We need a driverless counterbalance pallet truck for dairies and drinks plants. It steers by laser and carries stacks of loose, unwrapped cartons between conveyors. The cartons slide off the trucks these plants use now, so this one also needs a clamp that holds the stack down from above. I expect to sell 100 a year, mostly through the firms that build the conveyor lines. It's an expensive machine and buyers judge it on uptime, so cost comes second, but don't waste money.

It has to carry 1,500 kg with the load's centre 600 mm from the fork face, and place pallets anywhere from the floor to 2.2 m. The usual pallet is 1,200 wide, 1,000 deep and 150 high, with fork openings 90 high. Some sites use EN 13698-1 pallets entered from the 800 side, so a fitter must be able to reset the forks. Pallets can sit 80 mm off centre. Stacks stand 700 to 1,300 mm above the pallet, and the clamp may press with 1,000 N at most. Keep it under 1,350 mm wide, 2.9 m long with the usual pallet on, and 5 t empty. Doors are 3.2 m high, and the navigation reflectors hang at about 2.85 m. We want 5 km/h, loaded or not. Floors are level, indoors and sometimes wet. It works two shifts and tops up by itself at 48 V contact plates that stand 5 mm above the floor. ISO 3691-4 applies.

We're set up like any industrial truck builder: machining, plate and sheet work, fabrication and paint in-house or nearby, with foundries, forges, moulders, and hydraulics and drive suppliers on call.

# The design

Positions are in mm: x rearward from the load axle, y from the centreline, z from the floor.

**1. Keeping the load from tipping the truck**

The fork face is 280 ahead of the load axle, so the rated load sits 880 ahead: 1,500 × 0.88 = 1,320 kg m. I plan on a 3,800 kg truck. The pieces add up to about 4,160 kg, with the centre estimated at x = 556; both are still to be weighed. I use the lower mass for stability and the higher for wheel loads. The truck resists with 3,800 × 0.556 = 2,113 kg m, 1.6 times the load's moment.

- *Mast between the load wheels.* Two 140 wide pillars hold the wheels, and the 810 wide mast stands between them. A mast ahead of the wheels would move the load forward by about 345. The moment becomes 1,500 × 1.225 = 1,838 kg m, and the margin falls to 1.15.
- *Ballast.* Eight steel slabs of 119 kg lie at x = 1,025 and give 977 kg m. Without them 1,136 kg m is left and the truck tips. They are flame-cut plate: 100 trucks a year don't need a foundry pattern, and steel is denser than cast iron.

**2. One wheel that drives, steers and brakes**

A single 300 × 125 drive wheel stands at x = 970 under a vertical motor and a 28:1 gearbox. With the two load wheels it makes three supports, so all three always touch the floor.

- *Traction:* a laden start at 0.5 m/s² needs 5,660 × 0.5 N plus about 1,110 N of rolling drag. That is 3.9 kN, or 590 N m at the wheel. The drive gives 380 rated and 900 peak.
- *Speed:* 3,000 rpm / 28 gives 1.68 m/s.
- *Steering:* turning the wheel on the spot, empty, takes about 0.5 × 23.4 kN × 0.125 / 4 = 366 N m. The 0.4 kW gearmotor gives 430 N m through 300:1.
- *Gearbox load:* 4,160 × 0.556 / 0.97 = 2,385 kg, against 2,600 allowed.
- *Load wheels:* 2,320 kg each laden and about 2,490 at full side shift, with an estimated 2,710 at most on the move, against a tread rating of 2,800.

The load wheels have no brakes. Each 106 wide wheel runs in a 110 gap, and widening the pillars inward would use up the mast's room.

**3. Keeping the mast below the navigation scanner in travel**

The scanner's window is at 2,830 to 2,890, level with the reflectors. A one-stage mast for 2.2 m forks would need rails about 3.1 m high, always in its view. I use two stages. The fixed mast ends at about 2,510, and two cylinders of 1,210 stroke raise an inner mast whose chains lift the carriage twice as far, 2,420.

Payload and carriage weigh about 2,107 kg and the inner mast 159. The cylinders need (2 × 2,107 + 159) × 9.81 = 42.9 kN. Two 56 bores make that at 87 bar, and an estimated 100 with friction as the lift speeds up; the pump gives 160. The clamp's guide rises with the forks, and above a fork height of about 880 it hides a strip of the scanner's view ahead.

**4. Tilting and shifting at the carriage**

Tilting the whole mast by 4° would move a load at 2.2 m by about 150, so its place would change with height. I hinge a frame on the carriage, and the fork heel then moves 36 at any height. The payload's moment is 1,500 × 9.81 × 0.85 = 12.5 kN m. The 607 kg of carriage, forks and clamp, centred less than 0.4 ahead of the hinge, add under 2.4; two 50 bore cylinders are rated for 17.

The fork plate slides ±100 on two 60 mm bars, 280 apart. The payload loads each with 10.6 / 0.28 = 38 kN. At a friction of 0.12 that takes 9 kN to move, and an estimated 12 with the forks and clamp. The cylinder is rated for 16.

The forks are bought, ISO 2328 class 2, and 950 long, so they stop 50 short of the usual pallet's far face. Screw holes set them at ±260, or at ±230 for the 800 side.

**5. Holding cartons without crushing them**

A cylinder that pushed the pad down could make 804 mm² × 16 N/mm² = 12.9 kN, or 6.4 kN through a 2:1 chain, if a valve stuck. So the cylinder only lifts. The pad, 997 × 1,200 with 50 of foam, hangs on a parallelogram that lets it float 130 and stay parallel to the forks. It presses by weight, an estimated 500 to 800 N. Four cam followers carry its overhang, so the slide sinks freely.

**6. Power, sensing and lines**

- A 48 V, 250 Ah battery goes in from the side. A collector 40 above the floor lowers onto the contact plate and charges at 125 A, about 10 Ah in five minutes.
- Three floor scanners, four stop buttons and safety encoders feed a safety controller, which ties speed to steering angle and fork height.
- Two hoses and two cables cross the mast on acetal sheaves at a radius of 64; the hose allows 35. Clamping saddles hold them at both ends.

**7. Making 100 a year**

- *Chassis, mast and carriage:* laser- or plasma-cut S355 plate and sawn channel, welded; the chassis's skirts and rear sills are S235. Axle, bar and bush seats are bored in line after welding, because welding moves them.
- *Large side plates:* too big for the mill, so their axle seats are welded-in bosses.
- *Covers:* DC01 sheet, 2 or 3 thick, laser-cut, bent where they aren't flat, and powder-coated.
- *Pins and axles:* 42CrMo4, turned, induction-hardened and ground.
- *Wheel centres and gears:* C45, turned, except the ring gear, which is laser-cut and then bored to fit its pilot; the treads are cast on and the teeth hobbed.
- *Bought:* motors, gearbox, slewing ring, cylinders, valves, forks, battery, scanners.

**8. Assembly and service**

1. Weld, bore and paint the chassis; bolt in the ballast.
2. Fit the load wheels, shimming their bearings.
3. Build the drive unit on its plate and lower it in from above.
4. Fit hydraulics and control gear.
5. Build the mast flat with carriage, tilt frame and forks; bolt it to the chassis.
6. Fit scanners, pole, roof and battery.
7. Lay the lines, draw them taut, close the saddles and test; then fit the covers and the clamp's pad.

Four M16 screws hold the drive unit, but the backplate with the control gear has to come off before it can be lifted out. The rear covers hang on pins while their screws are out.

**9. Check against the brief**

- 1,500 kg at 600: met standing on a level floor, 1.6 against tipping and 100 of 160 bar; a laden tilt test follows.
- Floor to 2.2 m: met, fork tops at 90 to 2,510.
- Both pallets: met for the forks, 40 thick in openings at least 90 high; at ±230 their outer edges stand at 280, and the 800 side's openings end at 300. **Missed for the clamp on the 1,200 deep pallet**, where the pad leaves the far 255 of the stack uncovered. Sites with that pallet need a pad 255 longer, its weight still to be worked out against the 1,000 N.
- 80 off centre: met, 100.
- Stacks of 700 to 1,300: met, 560 to 1,460.
- Clamp force: to be tested, estimated at 800 N at most. Whether the lower 500 N keeps loose cartons in place through a stop isn't shown, and needs a trial with real stacks.
- Width: met, 1,213, and 1,310 at full side shift, under 1,350.
- Length: met, about 2,570 of 2,900 with the forks tilted fully up.
- Doors and reflectors: met with the forks below about 880, at 2,890 high. Above that the clamp's guide hides part of the view ahead, and above about 1,240 it no longer passes a 3.2 m door. The vehicle computer must therefore lower the forks before a door, and steering by the reflectors left in view must be proved with the forks up.
- Mass: met, about 4.2 of 5 t by the sum of its pieces, which is over my plan.
- 5 km/h: met empty (6.1) and laden with the load trailing (held to 1.6 m/s). **Missed laden and forks first**, where I hold it to 0.8 m/s, and with the forks above 1,000 or shifted aside, where it creeps at 0.3 m/s. It must back clear of a conveyor at that creep, then lower and centre its forks before it drives on; can you accept the creep there?
- Contact plates 5 high: met, the pads travel from 40 above the floor down to it.
- Two shifts: to be tested on a real route.
- Uptime: not shown; the lives of treads, bearings and chains have to be worked out, and a change of drive unit timed, backplate included.
- ISO 3691-4: **missed** until the load wheels have brakes and the stronger gearbox is in; then to be tested.
- Cost: not costed.

The forks-first limit is the price of braking one wheel, which carries little when the truck is laden. A 0.5 m/s² stop from 0.8 m/s takes 0.64 m, but it needs a grip of 0.4 to 0.5, depending on what the truck finally weighs, so wet floors must be tested first. Each load wheel must also get a spring-applied brake, too weak to lift the drive wheel. Whether one fits if the pillars grow outward, by less than 1,350 − 1,310 = 40 each, has to be worked out, and whether the load wheels' treads, with 2,800 − 2,710 = 90 kg in hand, bear the harder stop. The gearbox has only 8 % in hand when the truck stands empty and next to none as it speeds up or slows, an estimated 2,590 of 2,600 kg. A stop on the spring brake may exceed its rating for a moment. A stronger gearbox must replace it, rated for the wheel load in a stop on all three spring brakes. That load has to be worked out, and so has the fit, as the deck's opening leaves the present gearbox only 6 all round.

To the buyer: the model that follows doesn't have these changes yet. I can't release the truck until its load wheels have brakes and the stronger gearbox is in. Sites with 1,200 deep pallets must also wait for the longer pad.

design.py (build123d, millimetres) builds the pieces and their assembly, and ends with product, the parts list, where each made piece names the folder of its shop programs. Its other words: bodies: what moves as one, the first standing still; joins: how the copies of a body hold; joints: a tree, each at 0 in the pose drawn; stops: copies that meet at the end of a range; loops: pins that close a linkage; couples: gears, screws, belts and cables; rolls: how it runs on the floor; cables: drawn only; order: each copy with the way it comes from, and how far; show: about six seconds of the product at work; along: threaded on before the wire is fixed; carries: the load of its use; yearly: how many are made in a year; spec: the ratings, loads, sizes and flows of such a product; drives: what moves each axis; tools: tool points with their payload; unit: two parts of one bought reducer or screw. Part 1 of 7:

FILE: design.py
"""Laser-guided counterbalanced pallet truck with a floating top clamp.

x runs rearward from the load axle, y to the truck's right, z up from the floor.
"""
import math
from functools import cache

from build123d import *


REARWARD, FORWARD = Vector(1, 0, 0), Vector(-1, 0, 0)
RIGHT, LEFT = Vector(0, 1, 0), Vector(0, -1, 0)
UP, DOWN = Vector(0, 0, 1), Vector(0, 0, -1)
SIDES = (-1, 1)  # left, right
CUT = Mode.SUBTRACT
PITCH = {3: 0.5, 4: 0.7, 5: 0.8, 6: 1, 8: 1.25, 10: 1.5, 12: 1.75, 16: 2, 18: 1, 20: 2.5, 22: 1.5, 24: 1.5}
CLEAR = {3: 3.4, 4: 4.5, 5: 5.5, 6: 6.6, 8: 9, 10: 11, 12: 13.5, 16: 17.5, 20: 22, 22: 22.3}  # ISO 273 medium


def grid(us, vs):
    return [(u, v) for u in us for v in vs]


def both(*values):
    return [s * v for s in SIDES for v in values]


def ring(radius, angles, centre=(0, 0)):
    return [(centre[0] + radius * math.cos(math.radians(a)), centre[1] + radius * math.sin(math.radians(a))) for a in angles]


# ---- Body
HALF, TOP, REAR, CORNER_R = 600, 1670, 1195, 100
FOOT_Z, FOOT_X, SKIRT_Z, DECK_Z = 30, 225, 160, 415
AXLE_Z, NOSE, NOSE_R, KNEE_R = 140, 147, 135, 8
SLOPE_FOOT, SLOPE_TOP = 3, 160  # x of the pillar's front edge at the nose and at the top
SLOPE = math.degrees(math.atan2(SLOPE_TOP - SLOPE_FOOT, TOP - AXLE_Z - NOSE))
PILLAR_FRONT = [(-NOSE, FOOT_Z), (-NOSE, AXLE_Z + NOSE, NOSE_R), (SLOPE_FOOT, AXLE_Z + NOSE, KNEE_R)]
SIDE_T, SIDE_END, PILLAR_Y, INNER_T = 20, 1085, 460, 10
INSIDE = HALF - SIDE_T
BAY_FRONT, BAY_REAR, BATTERY_WINDOW_TOP, SHELF_Z, UPPER_WINDOW_TOP = 478, 846, 1170, 1222, 1604
FRONT_WALL_T, REAR_WALL_T, DECK_T, FLOOR_T, SHELF_T, WEB_T, ROOF_T = 15, 20, 25, 20, 12, 15, 8
ROOF_Z, FLOOR_Z, REAR_BAY = TOP - ROOF_T, SKIRT_Z + FLOOR_T, BAY_REAR + REAR_WALL_T
SKIRT_T, NOTCH, CHEEK_X, SHEET_T, COVER_T = 10, 180, 1095, 2, 3
EDGE_BREAK, HAND_HOLE = 0.3, 65  # cut edges that a hand meets are chamfered before coating: outlines, windows and holes over this size
WEB_Y, PORTAL_Y, PORTAL_TOP, WELL_R, DECK_HOLE_R = 270, 290, 980, 215, 192
WAY_Y, WAY_H, WAY_R, LOW_WAY_Z, HIGH_WAY_Z = 64, 78, 24, 1110, 1420  # cable ways in the bulkheads
LEAD_HOLE, LEAD_WAY_X = 50, BAY_FRONT + 42  # the charging leads' way
SCANNER_WAY_X = 1050
CLEAT_Z, CLEAT_W, CLEAT_T, CLEAT_PITCH = (370, 405, 937, 1466), 30, 10, 80
TRACK_Y = (PILLAR_Y + INNER_T + INSIDE) / 2
LOW_HATCH, UPPER_HATCH, HATCH_EDGE = (457, 888, 178, 357), (458, 866, 1186, 1626), 12
FILTER_HATCH = (510, 805, 225, 535)  # in the roof, over the oil filter and the filler
VENT, VENT_D = (1025, 505), 116
VENT_SCREWS = ring(52, (90, 210, 330))
COVER_Z, COVER_TOP, COVER_EDGE_LOW, COVER_EDGE_HIGH = 418, 1668, 935, 1058
COVER_SIDE_SCREWS, COVER_SEAM_Y, COVER_SEAM_Z = [(967, 587), (1025, 1120), (1073, 1642)], 48, (470, 1381)
COVER_PINS, COVER_PIN_D, COVER_PIN_HEAD, COVER_PIN_HOLE = grid(both(100, 428), (1395,)), 8, 10, 11  # each half hangs on two while its screws are out
GRIP_Y, GRIP_Z, GRIP_W, GRIP_H = 358, (828, 1315), 106, 34
PANEL_Y, PANEL_Z, FRAME_T = 410, 1422, 10
PANEL_SCREWS = grid(both(290), (1435, 1625))
ROOF_SCREWS = grid((BAY_FRONT - FRONT_WALL_T / 2, BAY_REAR + REAR_WALL_T / 2), both(180, 520))
LEDGE_X, LEDGE_L, LEDGE_W, LEDGE_T, LEDGE_SCREW = 1030, 100, 25, 12, 30  # under the roof's rear corners
LEDGE_SCREWS = grid((LEDGE_X + LEDGE_SCREW,), both(INSIDE - LEDGE_W / 2))
# The truck is craned by four M20 swivel hoist rings of 2.5 t, screwed through the roof into welded blocks, and towed by two under the floor's rear edge
PILLAR_ROOM = INSIDE - PILLAR_Y - INNER_T
HOIST_THREAD, SLING_W, SLING_T, SLING_X, TOW_HOLES = 20, 70, 25, 250, grid((1155,), both(230))
SLING_FRONT, SLING_REAR = grid((SLING_X,), both(TRACK_Y)), grid((REAR_BAY + PILLAR_ROOM / 2,), both(INSIDE - SLING_W / 2))
WINDOW_HOLES = grid((BAY_FRONT - 18, BAY_REAR + 18), (392, 782, 1172))  # tapped for a battery cover, which isn't fitted
TAB_W, TAB_T, TAB_Z = 60, 6, 1141  # it hangs into the left battery window
PILLAR_BLANKS, SILL_BLANKS = [(-95, 65), (63, 338)], grid((447,), (60, 108))  # screws plug these holes in the inner plates and the sills' front ends
SILL_X, SILL_Y, SILL_REAR, SILL_Z, SILL_T, SILL_CHAMFER = 493, 520, 1120, 40, 8, 110
SILL_BLOCK, SILL_BLOCK_T = (805, 975, 45, 117), 15
GUARD_Z, GUARD_H, GUARD_T, GUARD_Y, GUARD_R = 25, 95, 6, 160, 215
GUARD_SCREWS = grid(both(205), (60, 100))
REAR_SCANNER, FRONT_SCANNER_X, TRAY_Z, TRAY_T, MOUNT_T = (1130, 530), 90, 35, 20, 8
SCANNER_SCREWS = [(0, -30), (0, 30)]
# Each floor scanner comes off on its tray; a jack screw beside each fixing screw levels it, and the rear trays' slots set their roll
FLANGE_SCREWS, FLANGE_JACKS, FLANGE_SLOT = grid(both(59), (35, 95)), grid(both(59), (53, 77)), 4
FRONT_TRAY_SCREWS, FRONT_TRAY_JACKS = grid(both(40), both(85)), grid(both(40), both(67))
BALLAST_X, BALLAST_Y, BALLAST_L, BALLAST_W, BALLAST_T, BALLAST_N = 1025, 420, 306, 255, 200, 4
BALLAST_RODS, BALLAST_ROD_L = [(-40, -60), (-40, 60)], 870
BATTERY_X, BATTERY_W, BATTERY_HALF, BATTERY_H = (BAY_FRONT + BAY_REAR) / 2, 210, 564, 640
KEEPER_SCREWS, KEEPER_Z, KEEPER_W, KEEPER_T = (-71, 0, 71), 400, 176, 15
BUFFER_Y, BUFFER_Z, BUFFER_L, BUFFER_PAD, BUFFER_PAD_T = 520, (500, 795), 75, 110, 3  # the upper rear buffers stand on black pads
BUFFER_AT = grid(both(BUFFER_Y), BUFFER_Z)
COOLER_Z, COOLER_T, COOLER_SCREWS = 742, 8, grid(both(78), both(138))
PLUG_Y, PLUG_H, PLUG_SCREWS = -420, 50, grid((0,), both(40))
CONTACT_SCREWS = grid((BATTERY_X,), both(150))
SHOE_Z, SHOE_STROKE = 40, 40  # the collector lowers its sprung pads onto a floor plate 5 high

# ---- Load wheels
WHEEL_D, WHEEL_W, WHEEL_RIM_D, AXLE_HEAD_D = 280, 106, 240, 80
AXLE_D, TAPER_OD, TAPER_T, TAPER_B = 50, 90, 21.75, 20  # taper roller bearing 30210
CUP_SEAT_D, BOND_LINE = TAPER_OD - 0.06, 0.03  # a press fit, and the primer under a cast tread
TAPER_BACK, SEAL_D, SEAL_W = 39, 70, 10  # lip seal DIN 3760 70 x 90 x 10
AXLE_PLAY, AXLE_CENTRE = 0.06, 8  # in the pillar's two bosses, which are bored in line after welding; the depth of the centre hole
AXLE_BOSS_D, TILT_BOSS_D, BOSS_GAP, WELD_CHAMFER = 120, 44, 0.2, 4  # plates too large for the mill have their seats in bosses, welded in and ground flush
CAP_SCREWS, CAP_D, CAP_T = ring(46, (90, 210, 330)), 110, 10

# ---- Drive unit
WHEELBASE, DRIVE_D, DRIVE_W, DRIVE_RIM_D = 970, 300, 125, 250
DRIVE_PLATE_T, DRIVE_BOLTS = 25, grid((-140, 170), both(250))
MOTOR_Z = DECK_Z + DRIVE_PLATE_T
MODULE, RING_TEETH, PINION_TEETH, BACKLASH = 4, 80, 20, 0.25
PINION_Y = MODULE * (RING_TEETH + PINION_TEETH) / 2
HEAD_Z, RING_Z, RING_T, PINION_Z, PINION_T, PINION_L, PINION_HUB = 303, 340, 25, 343, 22, 47, 50
SLEW_BORE, SLEW_RACE, SLEW_OD, SLEW_H = 170, 240, 300, 45
SLEW_INNER_SCREWS, SLEW_OUTER_SCREWS = ring(102, (-30, 0, 30, 150, 180, 210, 250, 290)), ring(137, [22.5 + 45 * k for k in range(8)])
SLEW_DOWELS, DOWEL_D, DOWEL_L = ring(137, (0, 180)), 12, 24  # they centre the slewing ring on the motor's seat
SHROUD_R, SHROUD_T, SHROUD_ANGLE, SHROUD_FLAT = 175, 3, 72, 12  # the guards round the ring gear
POCKET, TROUGH_Y, TROUGH_Z = 50, 182, 335  # the deck's pocket for each pinion, and the guard under it
LAY_Y, FIRST_STAGE, BEVEL_STAGE, STEER_REDUCER = 100, 4, 7, 75
WHEEL_SCREWS, WHEEL_WEB, RIM_WALL, HUB_PILOT = ring(50, range(90, 450, 72)), 20, 20, 60
SHAFT_D, KEY_W, KEY_H, KEY_L, KEY_SEAT, KEYWAY, SET_SCREW_Z = 25, 8, 7, 32, 8.5, 15.8, 34  # DIN 6885 key on a 25 shaft
PINION_BORE, KEYWAY_W = SHAFT_D + 0.02, KEY_W + 0.06  # H7 and D10
INPUT_BORE, INPUT_L, INPUT_THREAD, INPUT_NUT = 20, 26, 16, (24, 8)  # the traction pinion sits against the motor shaft's shoulder, under a thin nut M16 x 1.5
INPUT_KEY, INPUT_KEY_L, INPUT_KEY_SEAT, INPUT_KEYWAY = 6, 20, 6.5, 12.8  # DIN 6885 key on a 20 shaft
PILOT_L, LEAD_IN = 24, 1  # the motor's pilot enters the drive plate before its pinion meets the layshaft's gear
MOTOR_D, MOTOR_L, MOTOR_FLANGE, MOTOR_PILOT, BRAKE_H, FLANGE_T = 200, 300, 250, 95, 55, 12
MOTOR_SCREWS, STEER_SCREWS = ring(113, range(45, 405, 90)), ring(58, range(45, 405, 90))
BRAKE_SCREWS, ENCODER_SCREWS, STEER_PILOT = ring(66, (0, 120, 240)), ring(38, (90, 270)), 60
PILOT_PLAY = 0.03  # the drive plate's seats are bored with its dowel holes: the motor's pinion stands within 0.05 of the gearbox's axis

MAST_X, MAST_Z, MAST_TOP, MAST_Y = 120, 70, 2490, 405
OUTER_DEPTH, OUTER_FLANGE, OUTER_WALL = 130, 45, 20
INNER_DEPTH, INNER_FLANGE, INNER_WALL, INNER_Y, INNER_BEAM_H = 120, 40, 15, 356, 130
MAST_FRONT, MAST_BACK, INNER_BACK = MAST_X - OUTER_DEPTH / 2, MAST_X + OUTER_DEPTH / 2, MAST_X + INNER_DEPTH / 2
STROKE, RAISED = 1210, 260  # the cylinders' stroke and how much of it is used; the carriage goes twice as far
INNER_Z = MAST_Z + RAISED
BEAM_T, BEAM_H, CAP_REAR, EYE_T = 20, 143, 287, 15
MAST_FOOT_T, FOOT_SCREWS = 20, grid((85, 160), (432,))
TIE_Z, TIE_H, TIE_RAIL_Y, TIE_LUG_Y, TIE_SCREW_Z = 1250, 148, 394, 432, (30, 100)
ROLLER_D, ROLLER_COLLAR, ROLLER_W, COLLAR_D = 89.8, 6, 22.5, 60  # rollers come in graded sizes, picked to suit each rail
ROLLER_STUD, ROLLER_SPIGOT = 45, 8  # with its ring off, each bolt is plug-welded by a 6 fillet that lies sunk in its hole, at under 40 MPa
STOP_T, STOP_SCREWS = 12, grid(both((INNER_DEPTH - INNER_WALL) / 2), (10, 30))  # a plate closes the top of each inner rail, and stops the upper carriage roller
MAST_ROLLER_Z, CARRIAGE_ROLLER_Z = (70, 970), (670, 1470)  # fully laden and shifted, a roller bears 12 kN on its rail, at 700 MPa
RAM_X, RAM_Y, RAM_OD, RAM_BORE, RAM_ROD, RAM_L = 90, 170, 70, 56, 45, 1330
SEAT_Z, SEAT_T, PULLEY_Z, CHAIN_R = 1680, 20, 1778, 55
PULLEY_D, PULLEY_W, BUSH_OD, PIN_D, PIN_PLAY, PIN_HEAD, PIN_TAIL, PIN_CENTRE = 124, 30, 28, 25, 0.05, 4, 5.5, 3.5
PIN_FLOAT = 0.7  # between the last welded lug and the circlip
PIN_SEAT_D, PIN_SEAT_L = PIN_D + 0.04, 8  # tight in the first lug, so the pin can't turn; in the clamp's pulley fork a set screw bears on it
TREAD_R, PULLEY_LIP = CHAIN_R - 8, 3
SHEAVE_D, SHEAVE_BORE, HOSE_R = 140, PIN_D + 0.1, 64  # the mast hoses, SAE 100R18 DN6, may bend to a radius of 35
HOSE_D, MAST_CABLE_D, HOSE_SIDE, CABLE_SIDE, GROOVE_PLAY = 13, 8, 6, -7, 0.6  # each lies in a round groove of its own, so far outboard of the sheave's middle
LUG_T, LUG_NOSE, PULLEY_PITCH = 10, 30, 42
HOSE_NOTCH_W, HOSE_NOTCH_H = 60, 50  # with the forks down, the inner beam straddles the bends of the mast's hoses and cables
HOOD_R, HOOD_W, HOOD_T, HOOD_LIP, HOOD_SCREWS = SHEAVE_D / 2 + 3, 102, 5, 38, both(35)  # a hood keeps a slack chain, hose or cable in its groove
SHORT_GRIP, PULLEY_GRIP, LONG_GRIP = 52, 94, 186  # what each pin passes through
CLIP_T, CLIP_GROOVE, CLIP_SLOT = 1.2, 23.9, 1.3  # shaft circlip DIN 471 25 x 1.2
ANCHOR_W, ANCHOR_H, ANCHOR_STUD, ANCHOR_L, ANCHOR_LIFT = 24, 40, 16, 68, 23  # two nuts set each chain 8 either way
SADDLE_L, SADDLE_W, SADDLE_T, SADDLE_SCREWS, PIPE_SADDLE_Z, HOSE_SADDLE_Z = 54, 16, 11, both(20), 1290, 705  # each saddle is two like halves
PIPE_D, SCANNER_CABLE_D, LOOP_D, HOSE_NIP, PIPE_NIP = 12, 6, 8, 0.6, 0.1  # screwed shut, a saddle is so much narrower than its lines
STATION_X, STATION_Z, STATION_SCREWS = 104, 1520, [(-20, -27), (20, 27)]
SHIELD_Z, SHIELD_H, SHIELD_T, SHIELD_X, SHIELD_SCREWS, WIRE_Z = 381, 268, 4, -48, (140, 230), 443

# ---- Carriage, tilt frame and side shifter; the last two as they stand before they lean back
LEAN, PIVOT = 1.5, (-30, 1130)
CHEEK_Y, CHEEK_T, CARRIAGE_X, CARRIAGE_Z, CARRIAGE_TOP, PLATE_T = 292, 20, -15, 600, 1240, 20
SPAN_T = 30  # the two plates that the tilt cylinders push apart
ANCHOR_SHELF_Z, CHEEK_TOP = 660, CARRIAGE_ROLLER_Z[1] + 45
TILT_X, TILT_Y, TILT_LOW, TILT_HIGH, TILT_LUG_T = -105, 415, 660, 1175, 15  # with its bars' screws the frame passes between the pillars
TILT_RAM_Y, TILT_RAM_Z, TILT_REAR_PIN, TILT_FRONT_PIN, TILT_RAM_OD = 41.5, 790, 125, -150, 60
TILT_LUG_Y = (-83, 0, 83)
BAR_X, BAR_Z, BAR_D, BAR_BUSH_OD, SHIFT = -160, (710, 990), 60, 65, 100
BAR_SEAT, BAR_END, BAR_CAP_D, BAR_CAP_T = BAR_D + 0.1, TILT_Y + PLATE_T, 76, 8  # each bar's four seats are bored in line after welding
SUPPORT_Y, SUPPORT_R = 155, 45  # a support inside each bush's travel: laden, the bar slopes 0.02 over a bush's length
SHIFT_LUG_Y, SHIFT_LUG_T, SHIFT_RAM_Z, SHIFT_EYE_Y, SHIFT_EYE_T = 290, 40, 890, 100, 25
SHIFT_RAM_OD, SHIFT_BORE, SHIFT_ROD, SHIFT_PORT_Y = 60, 50, 30, (-110, -70)
FORK_FACE, FORK_T, FORK_W, FORK_L, FORK_Y, FORK_TOP = -280, 40, 100, 950, 260, 610
FORK_PLATE_Y, FORK_PLATE_T, HOOK_LOW, HOOK_H, LIP_T, LIP_H, LIP_L = 430, 25, 646, 407, 16, 14, 300  # ISO 2328 class 2 A
FORK_PLATE_X = FORK_FACE + FORK_T
FORK_PLATE_BACK = FORK_PLATE_X + FORK_PLATE_T
FORK_SCREW_Z, EURO_FORK_Y = 940, 230  # the inner holes set the forks for the 800 side of an EN 13698-1 pallet
PALLET_SWITCH = (0, 628)  # it looks at the edge of the pallet's deck, and switches 18 before the pallet is home
FORK_TIP, TIP_T, TIP_POCKET, TIP_SENSOR, TIP_SCREWS = FORK_FACE - FORK_L, 20, (48, 24), (32, 22, 8), [(10, -6), (26, 6)]
TIP_ROOF_Z, FORK_BORE_D = FORK_TOP - 8, 8  # its lead runs through the blade
CARRIAGE_VALVE, INCLINOMETER, SENSOR_BOX_AT = (0, 1122), (245, 1122), (0, 1120)  # the valves stand clear above the carriage plate
LOOP_Y, LOOP_TOP = 70, 1620  # the saddle and the crown of the hose and cable that arch over to the side shifter

# ---- Top clamp
GUIDE_X, GUIDE_DEPTH, GUIDE_W, GUIDE_WALL, GUIDE_Z, GUIDE_TOP, GUIDE_CAP_T = -190, 80, 180, 8, 1260, 2550, 10
RAIL_W, RAIL_T, STRIP_W, STRIP_T, STRIP_L = 40, 15, 20, 6, 1200
STRIP_Y, STRIP_Z, STRIP_OFFSET, STRIP_SINK, STRIP_SCREWS = 104, 1320, 15, 12, range(30, 1200, 190)
TRAY_W, TRAY_LIP, TRAY_WALL, TRAY_L = 100, 30, 5, 1130
DRAG_Y, DRAG_TOP, DRAG_D, DRAG_R = -168, 2215, 20, 45  # the cable chain
GUIDE_CAP_SCREWS = grid((GUIDE_X + GUIDE_DEPTH / 2,), both(GUIDE_W / 2 - GUIDE_WALL / 2))
GUIDE_BACK, BASE_BACK = GUIDE_X + GUIDE_DEPTH, GUIDE_X + GUIDE_DEPTH + 8
GUIDE_BACK_PLUGS, GUIDE_SIDE_PLUG, TRAY_PLUG = grid(both(74), (2505,)), (-128, 2535), (-105, 2370)  # screws plug these holes
TOP_SWITCH_AT, TOP_SWITCH, TOP_SWITCH_SCREWS = (-123, 2440), (26, 120, 40), [(0, -40), (0, 20)]  # it sees the upper jaw at the top of its stroke
SWITCH_WAY = (-134, 112)
CLAMP_STROKE, CLAMP_OUT, CLAMP_RAM_X, CLAMP_RAM_L, CLAMP_PULLEY_Z, CLAMP_HOSE_X = 450, 200, -154, 620, 2195, -206
PAD_FRONT, PAD_REAR, PAD_Z, FOAM_T, BOARD_T = -1225, -228, 1735, 25, 15
BOARD_Z = PAD_Z + 2 * FOAM_T
SLIDE_Z, SLIDE_H, JAW_X, JAW_T, SLIDE_FRONT = BOARD_Z + BOARD_T, 220, -226, 20, -520
JAW_Z, JAW_BACK, JAW_PLAY, SLIDE_TAIL = SLIDE_Z - 80, -139, 0.5, 40  # the lower jaw hangs behind the pad
JAW_TIP = GUIDE_W / 2 + RAIL_W + JAW_PLAY
JAW_FLOAT = 3.5  # the right rail locates the jaws; their left slots have this play each way, so the welded rails may lie out of plane
# Four cam followers bear the pad's overhang on the rails, so the slide sinks by its weight; jaws and strips only keep it on them
CLAMP_ROLLER_D, CLAMP_ROLLER_W, CLAMP_ROLLER_STUD, ROLLER_LUG_T, ROLLER_DROP = 32, 14, 12, 15, 25
CLAMP_ROLLERS = [(GUIDE_X - CLAMP_ROLLER_D / 2, JAW_Z - ROLLER_DROP), (GUIDE_X + RAIL_T + CLAMP_ROLLER_D / 2, SLIDE_Z + SLIDE_H - JAW_T - ROLLER_DROP)]
PAD_NOTCH_X, PAD_NOTCH_Y = -285, 220  # the pad passes the guide's base
PAD_OUTLINE = [(PAD_FRONT, -HALF), (PAD_REAR, -HALF), (PAD_REAR, -PAD_NOTCH_Y), (PAD_NOTCH_X, -PAD_NOTCH_Y), (PAD_NOTCH_X, PAD_NOTCH_Y), (PAD_REAR, PAD_NOTCH_Y), (PAD_REAR, HALF), (PAD_FRONT, HALF)]
LINK_L, LINK_W, LINK_H, LINK_WALL, LINK_END, LINK_ANGLE = 750, 160, 80, 3, 35, 10
LINK_X, LINK_Z, ARM_Y, ARM_T = -300, (1855, 1950), 81, 12
POST_X, POST_RISE = LINK_X - LINK_L * math.cos(math.radians(LINK_ANGLE)), LINK_L * math.sin(math.radians(LINK_ANGLE))
POST_FRONT, POST_TOP, POST_FOOT_T = POST_X - 50, 2125, 8
PAD_BEAM_X, PAD_BEAM_W, PAD_BEAM_H, PAD_BEAM_WALL, NUT_BAR = -1158, 80, 100, 4, (25, 12)
BEAM_END, BEAM_END_T, BEAM_END_SCREWS = (-1200, -907, 0, 112), 6, [(-1159, 81), (-1132, 39)]  # screws plug these holes
POST_SCREWS, NOSE_SCREWS = grid((-1095, -900), both(125)), grid((PAD_BEAM_X,), both(180, 540))
BUMPER_X, BUMPER_T, PAD_R, BORE_D, BORE_DEPTH, WASHER_T = -1262, 3, 15, 18, 6.5, 1.6
CLAMP_SWITCH = (-495, 1832)  # the lower link uncovers it at half of the pad's float

# ---- Pole and control panel
POLE_X, POLE_D, POLE_WALL, POLE_TOP, POLE_BASE_T, HEAD_T = 1090, 100, 4, 2752, 12, 6
HOUSING_X, HOUSING_R, HOUSING_FRONT, HOUSING_TOP, LID_T = 1075, 100, 950, 2055, 10
POLE_SCREWS, HOUSING_SCREW_X = grid((975, 1035), both(70)), 1005
RADIO_X, RADIO_SCREWS = 912, grid((0,), both(70))
EAR_X, EAR_Y, EAR_Z, EYE_R, EYE_SLOT, EYE_TILT = 1060, 215, 2680, 30, 40, (80, 20)  # the slots' angle; tilt: right, left
EYE_SCREWS = grid((0,), both(EYE_R))
NAV_SCREWS, SPOT_AT, SPOT_Z = grid(both(44), both(44)), (1195, -25), 2640
BUSH_HOLE, POLE_EXITS = 12, ((LEFT, EAR_Z), (RIGHT, EAR_Z), (REARWARD, SPOT_Z))  # cable ways
PENDANT_AT, PENDANT_SCREWS = (1030, 1945), [(0, -40), (0, 40)]
LAMP_X, LAMP_Y, LAMP_D, LAMP_BASE_H, LAMP_TIER, LAMP_SOUNDER_H = 925, 445, 52, 80, 48, 96
STOPS_AT, KEY_AT, RESET_AT, SELECTOR_AT = grid(both(368), (1462,)), (-375, 1536), (-152, 1477), (-160, 1550)
SOCKETS_AT, METERS_AT, SOUNDER_AT = grid((-225,), (1477, 1550)), grid((146, 216), (1474,)), (178, 1554)
DISPLAY_AT, DISPLAY_SCREWS = (0, 1568), grid(both(82), both(32))
PANEL_DEVICES = [*STOPS_AT, KEY_AT, RESET_AT, SELECTOR_AT, *SOCKETS_AT, *METERS_AT, SOUNDER_AT]

# ---- Electrics and hydraulics: each unit's length, width and height; its four screws stand 8 from its corners
BACKPLATE_T, BACKPLATE_SCREWS = 10, grid(both(465), (1030, 1620))
INVERTER, SMALL_INVERTER, CONVERTER, CONTACTOR, FUSE_HOLDER = (212, 155, 70), (180, 120, 55), (170, 95, 50), (110, 80, 75), (110, 50, 35)
COMPUTER, SAFETY, TERMINALS, VALVE_BLOCK = (220, 130, 65), (220, 110, 90), (200, 60, 45), (150, 220, 190)
PUMP_FOOT, TANK, CARRIAGE_BLOCK, TILT_SENSOR, SENSOR_BOX = (220, 260, 30), (330, 330, 290), (320, 100, 60), (70, 50, 25), (130, 70, 30)
ON_BACKPLATE = {  # name: size, place, screw
    "Traction inverter": (INVERTER, (-330, 1110), 6), "Pump inverter": (INVERTER, (-330, 1330), 6), "Steering inverter": (SMALL_INVERTER, (345, 1110), 6),
    "Main contactor": (CONTACTOR, (160, 1110), 6), "Main fuse": (FUSE_HOLDER, (-140, 1110), 6), "Converter": (CONVERTER, (345, 1270), 6),
    "Charge fuse": (FUSE_HOLDER, (-140, 1225), 6), "Charge contactor": (CONTACTOR, (-140, 1330), 6), "Branch fuses": (FUSE_HOLDER, (160, 1225), 6),
    "Steering fuse": (FUSE_HOLDER, (160, 1305), 6), "Safety relay": (CONTACTOR, (400, 1420), 6), "Brake relay": (CONTACTOR, (0, 1265), 6),
    "Vehicle computer": (COMPUTER, (-330, 1540), 6), "Safety controller": (SAFETY, (0, 1560), 6), "Terminal strip": (TERMINALS, (320, 1570), 6)}
ON_SHELF = {"Valve block": (VALVE_BLOCK, (645, -390), 8), "Pump motor": (PUMP_FOOT, (700, 40), 8), "Oil tank": (TANK, (662, 385), 8)}
PCB_AT, PCB_L, PCB_W, PCB_T, PCB_LIFT = (230, 1420), 160, 100, 1.6, 10
PCB_SCREWS = grid((0, *both(PCB_L / 2 - 5)), both(PCB_W / 2 - 5))
PCB_SUPPLY, PCB_CAN, PCB_ENABLE, PCB_OUTPUTS = (-58, 40), (55, 40), (20, 40), grid(range(-55, 56, 22), (-40,))  # its plugs

# ---- Load
PALLET_L, PALLET_W, PALLET_H, PALLET_DECK = 1000, 1200, 150, 35
CARTON_L, CARTON_W, CARTON_H, LAYERS, STACK_X = 440, 176, 218, 5, -820


# ---- Modelling words
def outline(corners, mode=Mode.ADD):
    """A closed outline in the open sketch; a corner (u, v, r) is rounded."""
    points, steps = [Vector(c[0], c[1]) for c in corners], []
    for k, c in enumerate(corners):
        here, back, on = points[k], (points[k - 1] - points[k]).normalized(), (points[(k + 1) % len(points)] - points[k]).normalized()
        if len(c) > 2 and c[2]:
            half = math.radians(back.get_angle(on)) / 2
            leg = c[2] / math.tan(half)
            steps.append([here + back * leg, here + (back + on).normalized() * (c[2] / math.sin(half) - c[2]), here + on * leg])
        else:
            steps.append([here])
    edges = [Edge.make_three_point_arc(*s) for s in steps if len(s) > 1]
    edges += [Edge.make_line(a[-1], b[0]) for a, b in zip(steps, steps[1:] + steps[:1]) if (a[-1] - b[0]).length > 1e-6]
    add(Face(Wire.combine(edges)[0]), mode=mode)


def folded(corners, thickness):
    """The edge view of a bent sheet: one face follows the corners, and the metal lies to their left."""
    points, other = [Vector(c[0], c[1]) for c in corners], []
    ways = [(b - a).normalized() for a, b in zip(points, points[1:])]
    for c, here, before, after in zip(corners, points, ways[:1] + ways, ways + ways[-1:]):
        moved = here + UP.cross(before + after) * (thickness / (1 + before.dot(after)))
        other.append((moved.X, moved.Y, c[2] - math.copysign(thickness, before.cross(after).Z) if len(c) > 2 else 0))
    outline([*corners, *reversed(other)])


def rect(u0, u1, v0, v1, r=0, mode=Mode.ADD):
    outline([(u0, v0, r), (u1, v0, r), (u1, v1, r), (u0, v1, r)], mode)


def discs(d, centres, mode=Mode.ADD):
    with Locations(*centres):
        Circle(d / 2, mode=mode)


def holes(d, centres):
    discs(d, centres, CUT)


def block(x0, x1, y0, y1, z0, z1, r=0, mode=Mode.ADD):
    """A box in the open part, its upright edges rounded."""
    solid = Solid.make_box(abs(x1 - x0), abs(y1 - y0), abs(z1 - z0), Plane((min(x0, x1), min(y0, y1), min(z0, z1))))
    add(solid.fillet(r, solid.edges().filter_by(Axis.Z)) if r else solid, mode=mode)


def rods(d, length, way, starts, mode=Mode.ADD):
    add([Solid.make_cylinder(d / 2, length, Plane(Vector(p), z_dir=way)) for p in starts], mode=mode)


def drill(d, depth, way, starts):
    rods(d, depth, way, starts, CUT)


def spun(profile, mode=Mode.ADD):
    """The profile (radius, z) revolved about z."""
    revolve(Face(Wire.make_polygon([(r, 0, z) for r, z in profile])), Axis.Z, mode=mode)


def break_edges(sheet, thickness, holes_over=HAND_HOLE):
    """Chamfers both faces of the open part, a cut sheet, along its outline and its windows. Not dressed, a piece is as the laser leaves it."""
    broad = sheet.faces().filter_by(lambda face: 2 * face.area > thickness * sum(edge.length for edge in face.edges()))
    skins = broad or sheet.faces().sort_by(SortBy.AREA)[-2:]
    rims = [edge for face in skins for edge in face.edges()]
    chamfer([edge for edge in rims if rims.count(edge) == 1 and not (edge.is_closed and 2 * edge.radius <= holes_over)], EDGE_BREAK)


def at_x(x, spots):
    return [(x, y, z) for y, z in spots]


def at_y(y, spots):
    return [(x, y, z) for x, z in spots]


def at_z(z, spots):
    return [(x, y, z) for x, y in spots]


def about(centre, spots):
    return [(centre[0] + u, centre[1] + v) for u, v in spots]


def hatch_screws(hatch):
    x0, x1, z0, z1 = hatch
    return grid((x0 + HATCH_EDGE, x1 - HATCH_EDGE), (z0 + HATCH_EDGE, z1 - HATCH_EDGE))


def feet(size, centre=(0, 0)):
    return about(centre, grid(both(size[0] / 2 - 8), both(size[1] / 2 - 8)))


def cable_way(z):
    rect(-WAY_Y, WAY_Y, z - WAY_H / 2, z + WAY_H / 2, WAY_R, CUT)


def slope_x(z):
    return SLOPE_FOOT + (z - AXLE_Z - NOSE) * math.tan(math.radians(SLOPE))


def teeth(count):
    """An involute spur gear of 20 degrees in the open sketch, with a tooth on +x."""
    pitch_r = MODULE * count / 2
    base, root, tip = pitch_r * math.cos(math.radians(20)), pitch_r - 1.25 * MODULE, pitch_r + MODULE
    involute = lambda r: math.tan(math.acos(base / r)) - math.acos(base / r)
    half = lambda r: (math.pi * MODULE / 2 - BACKLASH) / (2 * pitch_r) + involute(pitch_r) - involute(max(r, base))
    spot = lambda r, a: (r * math.cos(a), r * math.sin(a))
    foot, step, edges = root + 0.3 * MODULE, 2 * math.pi / count, []
    low = max(base, foot)
    fillet_at = lambda r, flare: (r, (half(low) * low + flare * MODULE) / r)
    fillet_arc = [fillet_at(foot, 0), fillet_at(root + 0.09 * MODULE, 0.11), fillet_at(root, 0.3)]
    for a in (k * step for k in range(count)):
        for s in SIDES:
            edges.append(Edge.make_three_point_arc(*(spot(r, a + s * half(r)) for r in (low, (low + tip) / 2, tip))))
            edges.append(Edge.make_three_point_arc(*(spot(r, a + s * turn) for r, turn in fillet_arc)))
            if foot < base:
                edges.append(Edge.make_line(spot(foot, a + s * fillet_arc[0][1]), spot(low, a + s * half(low))))
        edges.append(Edge.make_three_point_arc(spot(tip, a - half(tip)), spot(tip, a), spot(tip, a + half(tip))))
        edges.append(Edge.make_three_point_arc(spot(root, a + fillet_arc[-1][1]), spot(root, a + step / 2), spot(root, a + step - fillet_arc[-1][1])))
    add(Face(Wire.combine(edges)[0]))


# ---- Chassis
MAST_FEET = [(x, s * y) for s in SIDES for x, y in FOOT_SCREWS]
TIE_HOLES = lambda y: grid(both(y), [TIE_Z + z for z in TIE_SCREW_Z])
ROD_SPOTS = [p for s in SIDES for p in about((BALLAST_X, s * BALLAST_Y), BALLAST_RODS)]
OPEN_HOLES = [*WINDOW_HOLES, *hatch_screws(UPPER_HATCH)]  # on the left no screw covers these


@cache
def make_side_plate(dressed=True):
    with BuildPart() as plate:
        with BuildSketch(Plane.XZ):
            outline([*PILLAR_FRONT, (SLOPE_TOP, TOP), (SIDE_END, TOP), (SIDE_END, SKIRT_Z), (FOOT_X, SKIRT_Z, 25), (FOOT_X, FOOT_Z, 10)])
            rect(BAY_FRONT, BAY_REAR, DECK_Z, BATTERY_WINDOW_TOP, 12, CUT)
            rect(BAY_FRONT, BAY_REAR, SHELF_Z, UPPER_WINDOW_TOP, 12, CUT)
            rect(LOW_HATCH[0] + 35, LOW_HATCH[1] - 35, LOW_HATCH[2] + 27, LOW_HATCH[3] - 27, 12, CUT)  # way to the charging contacts
            holes(AXLE_BOSS_D + BOSS_GAP, [(0, AXLE_Z)])
            holes(70, [VENT])
            holes(4, about(VENT, VENT_SCREWS))
            holes(6, [*hatch_screws(LOW_HATCH), *hatch_screws(UPPER_HATCH), *COVER_SIDE_SCREWS, *WINDOW_HOLES])
            holes(CLEAR[8], [(BATTERY_X + x, KEEPER_Z) for x in KEEPER_SCREWS])
        extrude(amount=SIDE_T / 2, both=True)
        if dressed:
            break_edges(plate, SIDE_T)
            with Locations(*on_sides(SIDE_T / 2, OPEN_HOLES)):
                CounterSinkHole(6 / 2, 6 / 2 + EDGE_BREAK, counter_sink_angle=90)
    return plate.part


@cache
def make_inner_plate(dressed=True):
    back = BAY_FRONT - FRONT_WALL_T
    with BuildPart() as plate:
        with BuildSketch(Plane.XZ):
            outline([*PILLAR_FRONT, (slope_x(ROOF_Z), ROOF_Z), (back, ROOF_Z), (back, SKIRT_Z), (FOOT_X, SKIRT_Z, 25), (FOOT_X, FOOT_Z)])
            holes(AXLE_BOSS_D + BOSS_GAP, [(0, AXLE_Z)])
            holes(8, PILLAR_BLANKS)
        extrude(amount=INNER_T / 2, both=True)
        if dressed:
            break_edges(plate, INNER_T)
    return plate.part


def boss(outside, bore, thickness, tapped=(), dressed=False):
    with BuildPart() as seat_ring:
        with BuildSketch(Plane.XZ):
            Circle(outside / 2)
            Circle(bore / 2, mode=CUT)
            if tapped:
                holes(8, tapped)
        extrude(amount=thickness / 2, both=True)
        if dressed:
            chamfer(seat_ring.edges().filter_by(GeomType.CIRCLE).group_by(SortBy.RADIUS)[0], EDGE_BREAK)
    return seat_ring.part


@cache
def make_axle_boss(dressed=True):
    return boss(AXLE_BOSS_D, AXLE_HEAD_D + AXLE_PLAY, SIDE_T, dressed=dressed)


@cache
def make_cap_boss():
    return boss(AXLE_BOSS_D, SEAL_D + AXLE_PLAY, INNER_T, CAP_SCREWS)


@cache
def make_pillar_cleat():
    with BuildPart() as cleat:
        with BuildSketch():
            Rectangle(CLEAT_W, PILLAR_ROOM)
            holes(6, grid((0,), both(CLEAT_PITCH / 2)))
        extrude(amount=-CLEAT_T)
    return cleat.part


@cache
def make_roof_ledge():
    with BuildPart() as ledge:
        with BuildSketch():
            Rectangle(LEDGE_L, LEDGE_W)
            holes(6, [(LEDGE_SCREW, 0)])
        extrude(amount=-LEDGE_T)
    return ledge.part


@cache
def make_sling_block():
    with BuildPart() as pad:
        with BuildSketch():
            Rectangle(SLING_W, PILLAR_ROOM)
            Circle(HOIST_THREAD / 2, mode=CUT)
        extrude(amount=-SLING_T)
    return pad.part


@cache
def make_window_tab():
    with BuildPart() as tab:
        with BuildSketch(Plane.XZ):
            outline([(-TAB_W / 2, TAB_Z, 4), (TAB_W / 2, TAB_Z, 4), (TAB_W / 2, BATTERY_WINDOW_TOP + 25), (-TAB_W / 2, BATTERY_WINDOW_TOP + 25)])
        extrude(amount=-TAB_T)
    return tab.part


@cache
def make_buffer_pad():
    with BuildPart() as pad:
        with BuildSketch():
            RectangleRounded(BUFFER_PAD, BUFFER_PAD, 4)
            Circle(CLEAR[10] / 2, mode=CUT)
        extrude(amount=BUFFER_PAD_T)
    return pad.part


@cache
def make_front_bulkhead(dressed=True):
    with BuildPart() as wall:
        with BuildSketch(Plane.YZ):
            rect(-INSIDE, INSIDE, SKIRT_Z, ROOF_Z)
            cable_way(HIGH_WAY_Z)
            holes(10, BUFFER_AT)
        extrude(amount=FRONT_WALL_T / 2, both=True)
        drill(6, 16, DOWN, [(0, y, ROOF_Z) for _, y in ROOF_SCREWS[:4]])
        if dressed:
            break_edges(wall, FRONT_WALL_T)
    return wall.part


@cache
def make_rear_bulkhead():
    with BuildPart() as wall:
        with BuildSketch(Plane.YZ):
            outline([(-INSIDE, DECK_Z), (-PORTAL_Y, DECK_Z), (-PORTAL_Y, PORTAL_TOP, 30), (PORTAL_Y, PORTAL_TOP, 30), (PORTAL_Y, DECK_Z), (INSIDE, DECK_Z), (INSIDE, ROOF_Z), (-INSIDE, ROOF_Z)])
            cable_way(LOW_WAY_Z)
            cable_way(HIGH_WAY_Z)
            holes(10, BUFFER_AT)
            holes(8, BACKPLATE_SCREWS)
        extrude(amount=REAR_WALL_T / 2, both=True)
        drill(6, 16, DOWN, [(0, y, ROOF_Z) for _, y in ROOF_SCREWS[4:]])
    return wall.part


@cache
def make_floor_plate(dressed=True):
    skin, back = HALF - SKIRT_T, REAR - SKIRT_T
    half = [(BAY_FRONT, INSIDE), (SIDE_END, INSIDE), (SIDE_END, skin), (back, skin, CORNER_R - SKIRT_T)]
    with BuildPart() as plate:
        with BuildSketch():
            outline([*half, *[(c[0], -c[1], *c[2:]) for c in reversed(half)]])
            holes(2 * WELL_R, [(WHEELBASE, 0)])
            rect(WHEELBASE, REAR, -NOTCH, NOTCH, mode=CUT)
            for s in SIDES:
                rect(SCANNER_WAY_X - 12, SCANNER_WAY_X + 12, s * (INSIDE - 26), s * HALF, 8, CUT)
            holes(CLEAR[20], ROD_SPOTS)
            holes(8, CONTACT_SCREWS)
            holes(HOIST_THREAD, TOW_HOLES)
            holes(LEAD_HOLE, [(BATTERY_X, 0)])
        extrude(amount=FLOOR_T)
        if dressed:
            break_edges(plate, FLOOR_T)
    return plate.part


@cache
def make_deck():
    slot0, slot1 = BATTERY_X - KEEPER_W / 2 - 1, BATTERY_X + KEEPER_W / 2 + 1
    half = [(BAY_FRONT, INSIDE), (slot0, INSIDE), (slot0, BATTERY_HALF), (slot1, BATTERY_HALF), (slot1, INSIDE), (REAR_BAY, INSIDE), (REAR_BAY, WEB_Y + WEB_T, 5), (REAR - SKIRT_T, WEB_Y + WEB_T)]
    with BuildPart() as deck:
        with BuildSketch():
            outline([*half, *[(c[0], -c[1], *c[2:]) for c in reversed(half)]])
            holes(2 * DECK_HOLE_R, [(WHEELBASE, 0)])
            rect(WHEELBASE - POCKET, WHEELBASE + POCKET, -PINION_Y - POCKET, PINION_Y + POCKET, 30, CUT)
            holes(16, about((WHEELBASE, 0), DRIVE_BOLTS))
            holes(LEAD_HOLE, [(LEAD_WAY_X, 0)])
        extrude(amount=-DECK_T)
    return deck.part


@cache
def make_deck_web():
    with BuildPart() as web:
        with BuildSketch(Plane.XZ):
            rect(BAY_FRONT, REAR - SKIRT_T, FLOOR_Z, DECK_Z - DECK_T)
            rect(BAY_FRONT + 60, BAY_REAR - 60, FLOOR_Z + 45, DECK_Z - DECK_T - 45, 30, CUT)
        extrude(amount=WEB_T / 2, both=True)
    return web.part


@cache
def make_notch_cheek():
    with BuildPart() as cheek:
        with BuildSketch(Plane.XZ):
            rect(CHEEK_X, REAR - SKIRT_T, FLOOR_Z, DECK_Z - DECK_T)
        extrude(amount=SKIRT_T / 2, both=True)
    return cheek.part


@cache
def make_notch_lintel(dressed=True):
    with BuildPart() as lintel:
        with BuildSketch(Plane.YZ):
            rect(-NOTCH, NOTCH, DECK_Z - DECK_T, DECK_Z)
            outline([(-75, DECK_Z), (75, DECK_Z), (75, COVER_SEAM_Z[0] + 18, 10), (-75, COVER_SEAM_Z[0] + 18, 10)])
            holes(6, grid(both(COVER_SEAM_Y), COVER_SEAM_Z[:1]))
        extrude(amount=-SKIRT_T)
        if dressed:
            break_edges(lintel, SKIRT_T)
    return lintel.part


SKIRT_SCREWS = [*grid((NOTCH + 22,), (-95, 0, 95)), *grid((NOTCH + 60,), both(95))]


@cache
def make_skirt(dressed=True):
    with BuildPart() as skirt:
        with BuildSketch():
            folded([(REAR, NOTCH), (REAR, HALF, CORNER_R), (SIDE_END, HALF)], SKIRT_T)
        extrude(amount=(DECK_Z - SKIRT_Z) / 2, both=True)
        drill(6, SKIRT_T, FORWARD, at_x(REAR, SKIRT_SCREWS))  # screws plug these holes beside the wheel notch
        if dressed:
            break_edges(skirt, SKIRT_T)
    return skirt.part


@cache
def make_shelf():
    with BuildPart() as shelf:
        with BuildSketch():
            rect(BAY_FRONT, BAY_REAR, -INSIDE, INSIDE)
            for size, centre, screw in ON_SHELF.values():
                holes(screw, feet(size, centre))
        extrude(amount=-SHELF_T)
    return shelf.part


@cache
def make_mast_sill(dressed=True):
    with BuildPart() as sill:
        with BuildSketch():
            rect(20, FOOT_X, -PILLAR_Y, PILLAR_Y)
            holes(16, MAST_FEET)
            holes(30, grid((RAM_X,), both(RAM_Y)))
            holes(14, about((FRONT_SCANNER_X, 0), SCANNER_SCREWS))  # for the heads under the scanner's tray
            holes(8, about((FRONT_SCANNER_X, 0), FRONT_TRAY_SCREWS))
        extrude(amount=MAST_FOOT_T)
        if dressed:
            break_edges(sill, MAST_FOOT_T, holes_over=0)
    return sill.part


@cache
def make_mast_lug():
    with BuildPart() as lug:
        with BuildSketch(Plane.YZ):
            outline([(-22, 0, 10), (PILLAR_Y - TIE_LUG_Y, 0), (PILLAR_Y - TIE_LUG_Y, sum(TIE_SCREW_Z)), (-22, sum(TIE_SCREW_Z), 10)])
            holes(12, grid((0,), TIE_SCREW_Z))
        extrude(amount=BEAM_T / 2, both=True)
    return lug.part


SILL_MID = (SILL_Z + SKIRT_Z) / 2
TRAY_REACH = (sum(REAR_SCANNER) - (SILL_REAR + SILL_Y - SILL_CHAMFER)) / math.sqrt(2)
TRAYS = [Pos(REAR_SCANNER[0], s * REAR_SCANNER[1], TRAY_Z) * Rot(0, 0, 45 * s) for s in SIDES]


def sill(side, dressed):
    corners = [(SILL_REAR, 175), (SILL_REAR, SILL_Y - SILL_CHAMFER, 2.5 * SILL_T), (SILL_REAR - SILL_CHAMFER, SILL_Y, 2.5 * SILL_T), (SILL_X, SILL_Y, 2.5 * SILL_T), (SILL_X, 300)]
    with BuildPart() as bar:
        with BuildSketch():
            folded(corners, SILL_T)
        extrude(amount=(SKIRT_Z - SILL_Z) / 2, both=True)
        drill(8, SILL_T, FORWARD, [(SILL_REAR, y, z - SILL_MID) for y, z in GUARD_SCREWS if y > 0])
        drill(8, SILL_T, REARWARD, at_x(SILL_X, about((0, -SILL_MID), SILL_BLANKS)))
        drill(8, SILL_T, -Plane(TRAYS[1]).x_dir, [(TRAYS[1] * Pos(-TRAY_REACH, y, z - SILL_MID)).position for y, z in FLANGE_SCREWS])
        if dressed:
            break_edges(bar, SILL_T)
        if side < 0:
            mirror(about=Plane.XZ, mode=Mode.REPLACE)
    return bar.part


@cache
def make_left_sill(dressed=True):
    return sill(-1, dressed)


@cache
def make_right_sill(dressed=True):
    return sill(1, dressed)


@cache
def make_sill_block():
    with BuildPart() as pad:
        with BuildSketch(Plane.XZ):
            rect(*SILL_BLOCK, 5)
        extrude(amount=SILL_BLOCK_T / 2, both=True)
    return pad.part

@cache
def make_scanner_tray():
    with BuildPart() as tray:
        with BuildSketch():
            outline([(MOUNT_T - TRAY_REACH, -60), (60, -60, 58), (60, 60, 58), (MOUNT_T - TRAY_REACH, 60)])
            holes(CLEAR[5], SCANNER_SCREWS)
        extrude(amount=TRAY_T)
    return tray.part


@cache
def make_tray_flange():
    with BuildPart() as flange:
        with BuildSketch(Plane.YZ):
            rect(-72, 72, 0, 112, 6)
            with Locations(*FLANGE_SCREWS):
                SlotCenterToCenter(FLANGE_SLOT, CLEAR[8], rotation=90, mode=CUT)
            holes(6, FLANGE_JACKS)
        extrude(amount=MOUNT_T)
    return flange.part


@cache
def make_front_scanner_tray():
    with BuildPart() as tray:
        with BuildSketch():
            RectangleRounded(108, 198, 8)
            holes(CLEAR[5], SCANNER_SCREWS)
            holes(CLEAR[8], FRONT_TRAY_SCREWS)
            holes(6, FRONT_TRAY_JACKS)
        extrude(amount=MOUNT_T)
    return tray.part


@cache
def make_wheel_guard(dressed=True):
    apex = SILL_REAR + GUARD_Y * math.tan(math.radians(38))
    with BuildPart() as guard:
        with BuildSketch():
            folded([(SILL_REAR, 235), (SILL_REAR, GUARD_Y, 2 * GUARD_T), (apex, 0, GUARD_R - GUARD_T), (SILL_REAR, -GUARD_Y, 2 * GUARD_T), (SILL_REAR, -235)], GUARD_T)
        extrude(amount=GUARD_H)
        drill(CLEAR[8], GUARD_T, REARWARD, [(SILL_REAR, y, z - GUARD_Z) for y, z in GUARD_SCREWS])
        if dressed:
            break_edges(guard, GUARD_T)
    return guard.part


@cache
def make_ballast_slab():
    with BuildPart() as slab:
        with BuildSketch():
            RectangleRounded(BALLAST_L, BALLAST_W, 40)
            holes(CLEAR[20], BALLAST_RODS)
        extrude(amount=BALLAST_T)
    return slab.part


@cache
def make_battery_keeper():
    with BuildPart() as keeper:
        with BuildSketch(Plane.XZ):
            rect(-KEEPER_W / 2, KEEPER_W / 2, KEEPER_Z - 15, DECK_Z)
            outline([(-56, DECK_Z), (56, DECK_Z), (56, 458, 5), (-56, 458, 5)])
            holes(8, grid(KEEPER_SCREWS, (KEEPER_Z,)))
        extrude(amount=KEEPER_T / 2, both=True)
    return keeper.part


# ---- Covers
CLEATS = [Pos(-NOSE, 0, FOOT_Z + 30) * Rot(0, -90, 0), *[Pos(slope_x(z), 0, z) * Rot(0, SLOPE - 90, 0) for z in CLEAT_Z]]
STRIP_MID = (PILLAR_Y + HALF) / 2


def pillar_strip(side, dressed):
    with BuildPart() as strip:
        with BuildSketch(Plane.XZ):
            folded([*PILLAR_FRONT, (SLOPE_TOP, TOP)], SHEET_T)
        extrude(amount=(HALF - PILLAR_Y) / 2, both=True)
        for cleat in CLEATS:
            drill(CLEAR[6], SHEET_T, Plane(cleat).z_dir, [cleat.position + RIGHT * (side * (TRACK_Y - STRIP_MID) + y) for y in both(CLEAT_PITCH / 2)])
        if dressed:
            break_edges(strip, SHEET_T)
    return strip.part


@cache
def make_left_pillar_strip(dressed=True):
    return pillar_strip(-1, dressed)


@cache
def make_right_pillar_strip(dressed=True):
    return pillar_strip(1, dressed)


def rear_cover(side, dressed):
    with BuildPart() as cover:
        with BuildSketch(Plane.XY.offset(COVER_Z)):
            folded([(COVER_EDGE_LOW - 10, HALF), (REAR, HALF, CORNER_R), (REAR, 1)], COVER_T)
        extrude(amount=COVER_TOP - COVER_Z)
        with BuildSketch(Plane.XZ.offset(-HALF)):
            outline([(BAY_REAR, COVER_Z), (COVER_EDGE_LOW + 40, COVER_Z), (COVER_EDGE_LOW, COVER_Z, 30), (COVER_EDGE_HIGH, COVER_TOP), (BAY_REAR, COVER_TOP)])
            discs(VENT_D + 4, [VENT])
            discs(CLEAR[6], COVER_SIDE_SCREWS)
        extrude(amount=2 * COVER_T, both=True, mode=CUT)
        with BuildSketch(Plane.YZ.offset(REAR)):
            rect(-10, PANEL_Y + 2, PANEL_Z - 2, TOP + 10, 3)
            for z in GRIP_Z:
                rect(GRIP_Y - GRIP_W / 2, GRIP_Y + GRIP_W / 2, z - GRIP_H / 2, z + GRIP_H / 2, 4)
            discs(CLEAR[6], grid((COVER_SEAM_Y,), COVER_SEAM_Z))
        extrude(amount=2 * COVER_T, both=True, mode=CUT)
        if dressed:
            break_edges(cover, COVER_T)
        if side < 0:
            mirror(about=Plane.XZ, mode=Mode.REPLACE)
    return cover.part


@cache
def make_left_rear_cover(dressed=True):
    return rear_cover(-1, dressed)


@cache
def make_right_rear_cover(dressed=True):
    return rear_cover(1, dressed)


def hatch(size, dressed):
    with BuildPart() as lid:
        with BuildSketch(Plane.XZ):
            rect(*size, 4)
            holes(CLEAR[6], hatch_screws(size))
        extrude(amount=SHEET_T / 2, both=True)
        if dressed:
            break_edges(lid, SHEET_T)
    return lid.part


@cache
def make_low_hatch(dressed=True):
    return hatch(LOW_HATCH, dressed)


@cache
def make_upper_hatch(dressed=True):
    return hatch(UPPER_HATCH, dressed)


@cache
def make_filter_hatch(dressed=True):
    return hatch(FILTER_HATCH, dressed)


@cache
def make_vent_grille():
    with BuildPart() as grille:
        with BuildSketch(Plane.XZ):
            Circle(VENT_D / 2)
            holes(5, [(0, 0), *[p for k in range(1, 6) for p in ring(8 * k, [60 * n / k for n in range(6 * k)])]])
            holes(CLEAR[4], VENT_SCREWS)
        extrude(amount=SHEET_T / 2, both=True)
    return grille.part


@cache
def make_roof(dressed=True):
    front, edge = SLOPE_TOP + 1, INSIDE - 1
    with BuildPart() as roof:
        with BuildSketch():
            rect(0, REAR - 0.5, -HALF + 0.5, HALF - 0.5, CORNER_R)
            rect(front, REAR, -edge, edge, mode=Mode.INTERSECT)
            rect(0, BAY_FRONT - FRONT_WALL_T - 10, -PILLAR_Y, PILLAR_Y, 10, CUT)
            holes(CLEAR[6], [*ROOF_SCREWS, *LEDGE_SCREWS])
            holes(CLEAR[8], POLE_SCREWS)
            holes(CLEAR[HOIST_THREAD], [*SLING_FRONT, *SLING_REAR])
            holes(CLEAR[22], grid((LAMP_X,), both(LAMP_Y)))
            holes(POLE_D - 30, [(POLE_X, 0)])
            holes(30, [(HOUSING_FRONT + 25, 0)])
            rect(*[edge + inset for edge, inset in zip(FILTER_HATCH, 2 * (2 * HATCH_EDGE, -2 * HATCH_EDGE))], 12, CUT)
            holes(6, hatch_screws(FILTER_HATCH))
        extrude(amount=ROOF_T)
        if dressed:
            break_edges(roof, ROOF_T)
    return roof.part


@cache
def make_panel_frame():
    with BuildPart() as frame:
        with BuildSketch(Plane.YZ):
            rect(-PANEL_Y - 35, PANEL_Y + 35, COVER_SEAM_Z[1] - 16, ROOF_Z)
            for y0, y1 in ((-272, 272), (-PANEL_Y, -308), (308, PANEL_Y)):
                rect(y0, y1, PANEL_Z + 14, ROOF_Z - 22, 10, CUT)
            holes(6, [*PANEL_SCREWS, *grid(both(COVER_SEAM_Y), COVER_SEAM_Z[1:])])
            holes(COVER_PIN_HOLE, about((0, (COVER_PIN_HOLE - COVER_PIN_D) / 2), COVER_PINS))
        extrude(amount=-FRAME_T)
    return frame.part


@cache
def make_control_panel(dressed=True):
    with BuildPart() as panel:
        with BuildSketch(Plane.YZ):
            rect(-PANEL_Y, PANEL_Y, PANEL_Z, COVER_TOP, 3)
            holes(CLEAR[6], PANEL_SCREWS)
            holes(CLEAR[22], [*PANEL_DEVICES, DISPLAY_AT])  # IEC 60947-5-1 mounting holes
            holes(CLEAR[4], about(DISPLAY_AT, DISPLAY_SCREWS))
        extrude(amount=SHEET_T)
        if dressed:
            break_edges(panel, SHEET_T)
    return panel.part


@cache
def make_backplate():
    with BuildPart() as plate:
        with BuildSketch(Plane.YZ):
            rect(-485, 485, 1010, 1640, 10)
            cable_way(LOW_WAY_Z)
            cable_way(HIGH_WAY_Z)
            holes(CLEAR[8], BACKPLATE_SCREWS)
            for size, centre, screw in ON_BACKPLATE.values():
                holes(screw, feet(size, centre))
            holes(3, about(PCB_AT, PCB_SCREWS))
        extrude(amount=BACKPLATE_T)
    return plate.part


@cache
def make_valve_board():
    with BuildPart() as board:
        with BuildSketch():
            Rectangle(PCB_L, PCB_W)
            holes(3.2, PCB_SCREWS)
        extrude(amount=PCB_T)
    return board.part


# ---- Pole
HOUSING_SCREW_Z = (TOP + POLE_BASE_T / 2, HOUSING_TOP - LID_T / 2)


def housing_plan(front):
    outline([(front, -HOUSING_R), (HOUSING_X, -HOUSING_R), (HOUSING_X, HOUSING_R), (front, HOUSING_R)])
    discs(2 * HOUSING_R, [(HOUSING_X, 0)])
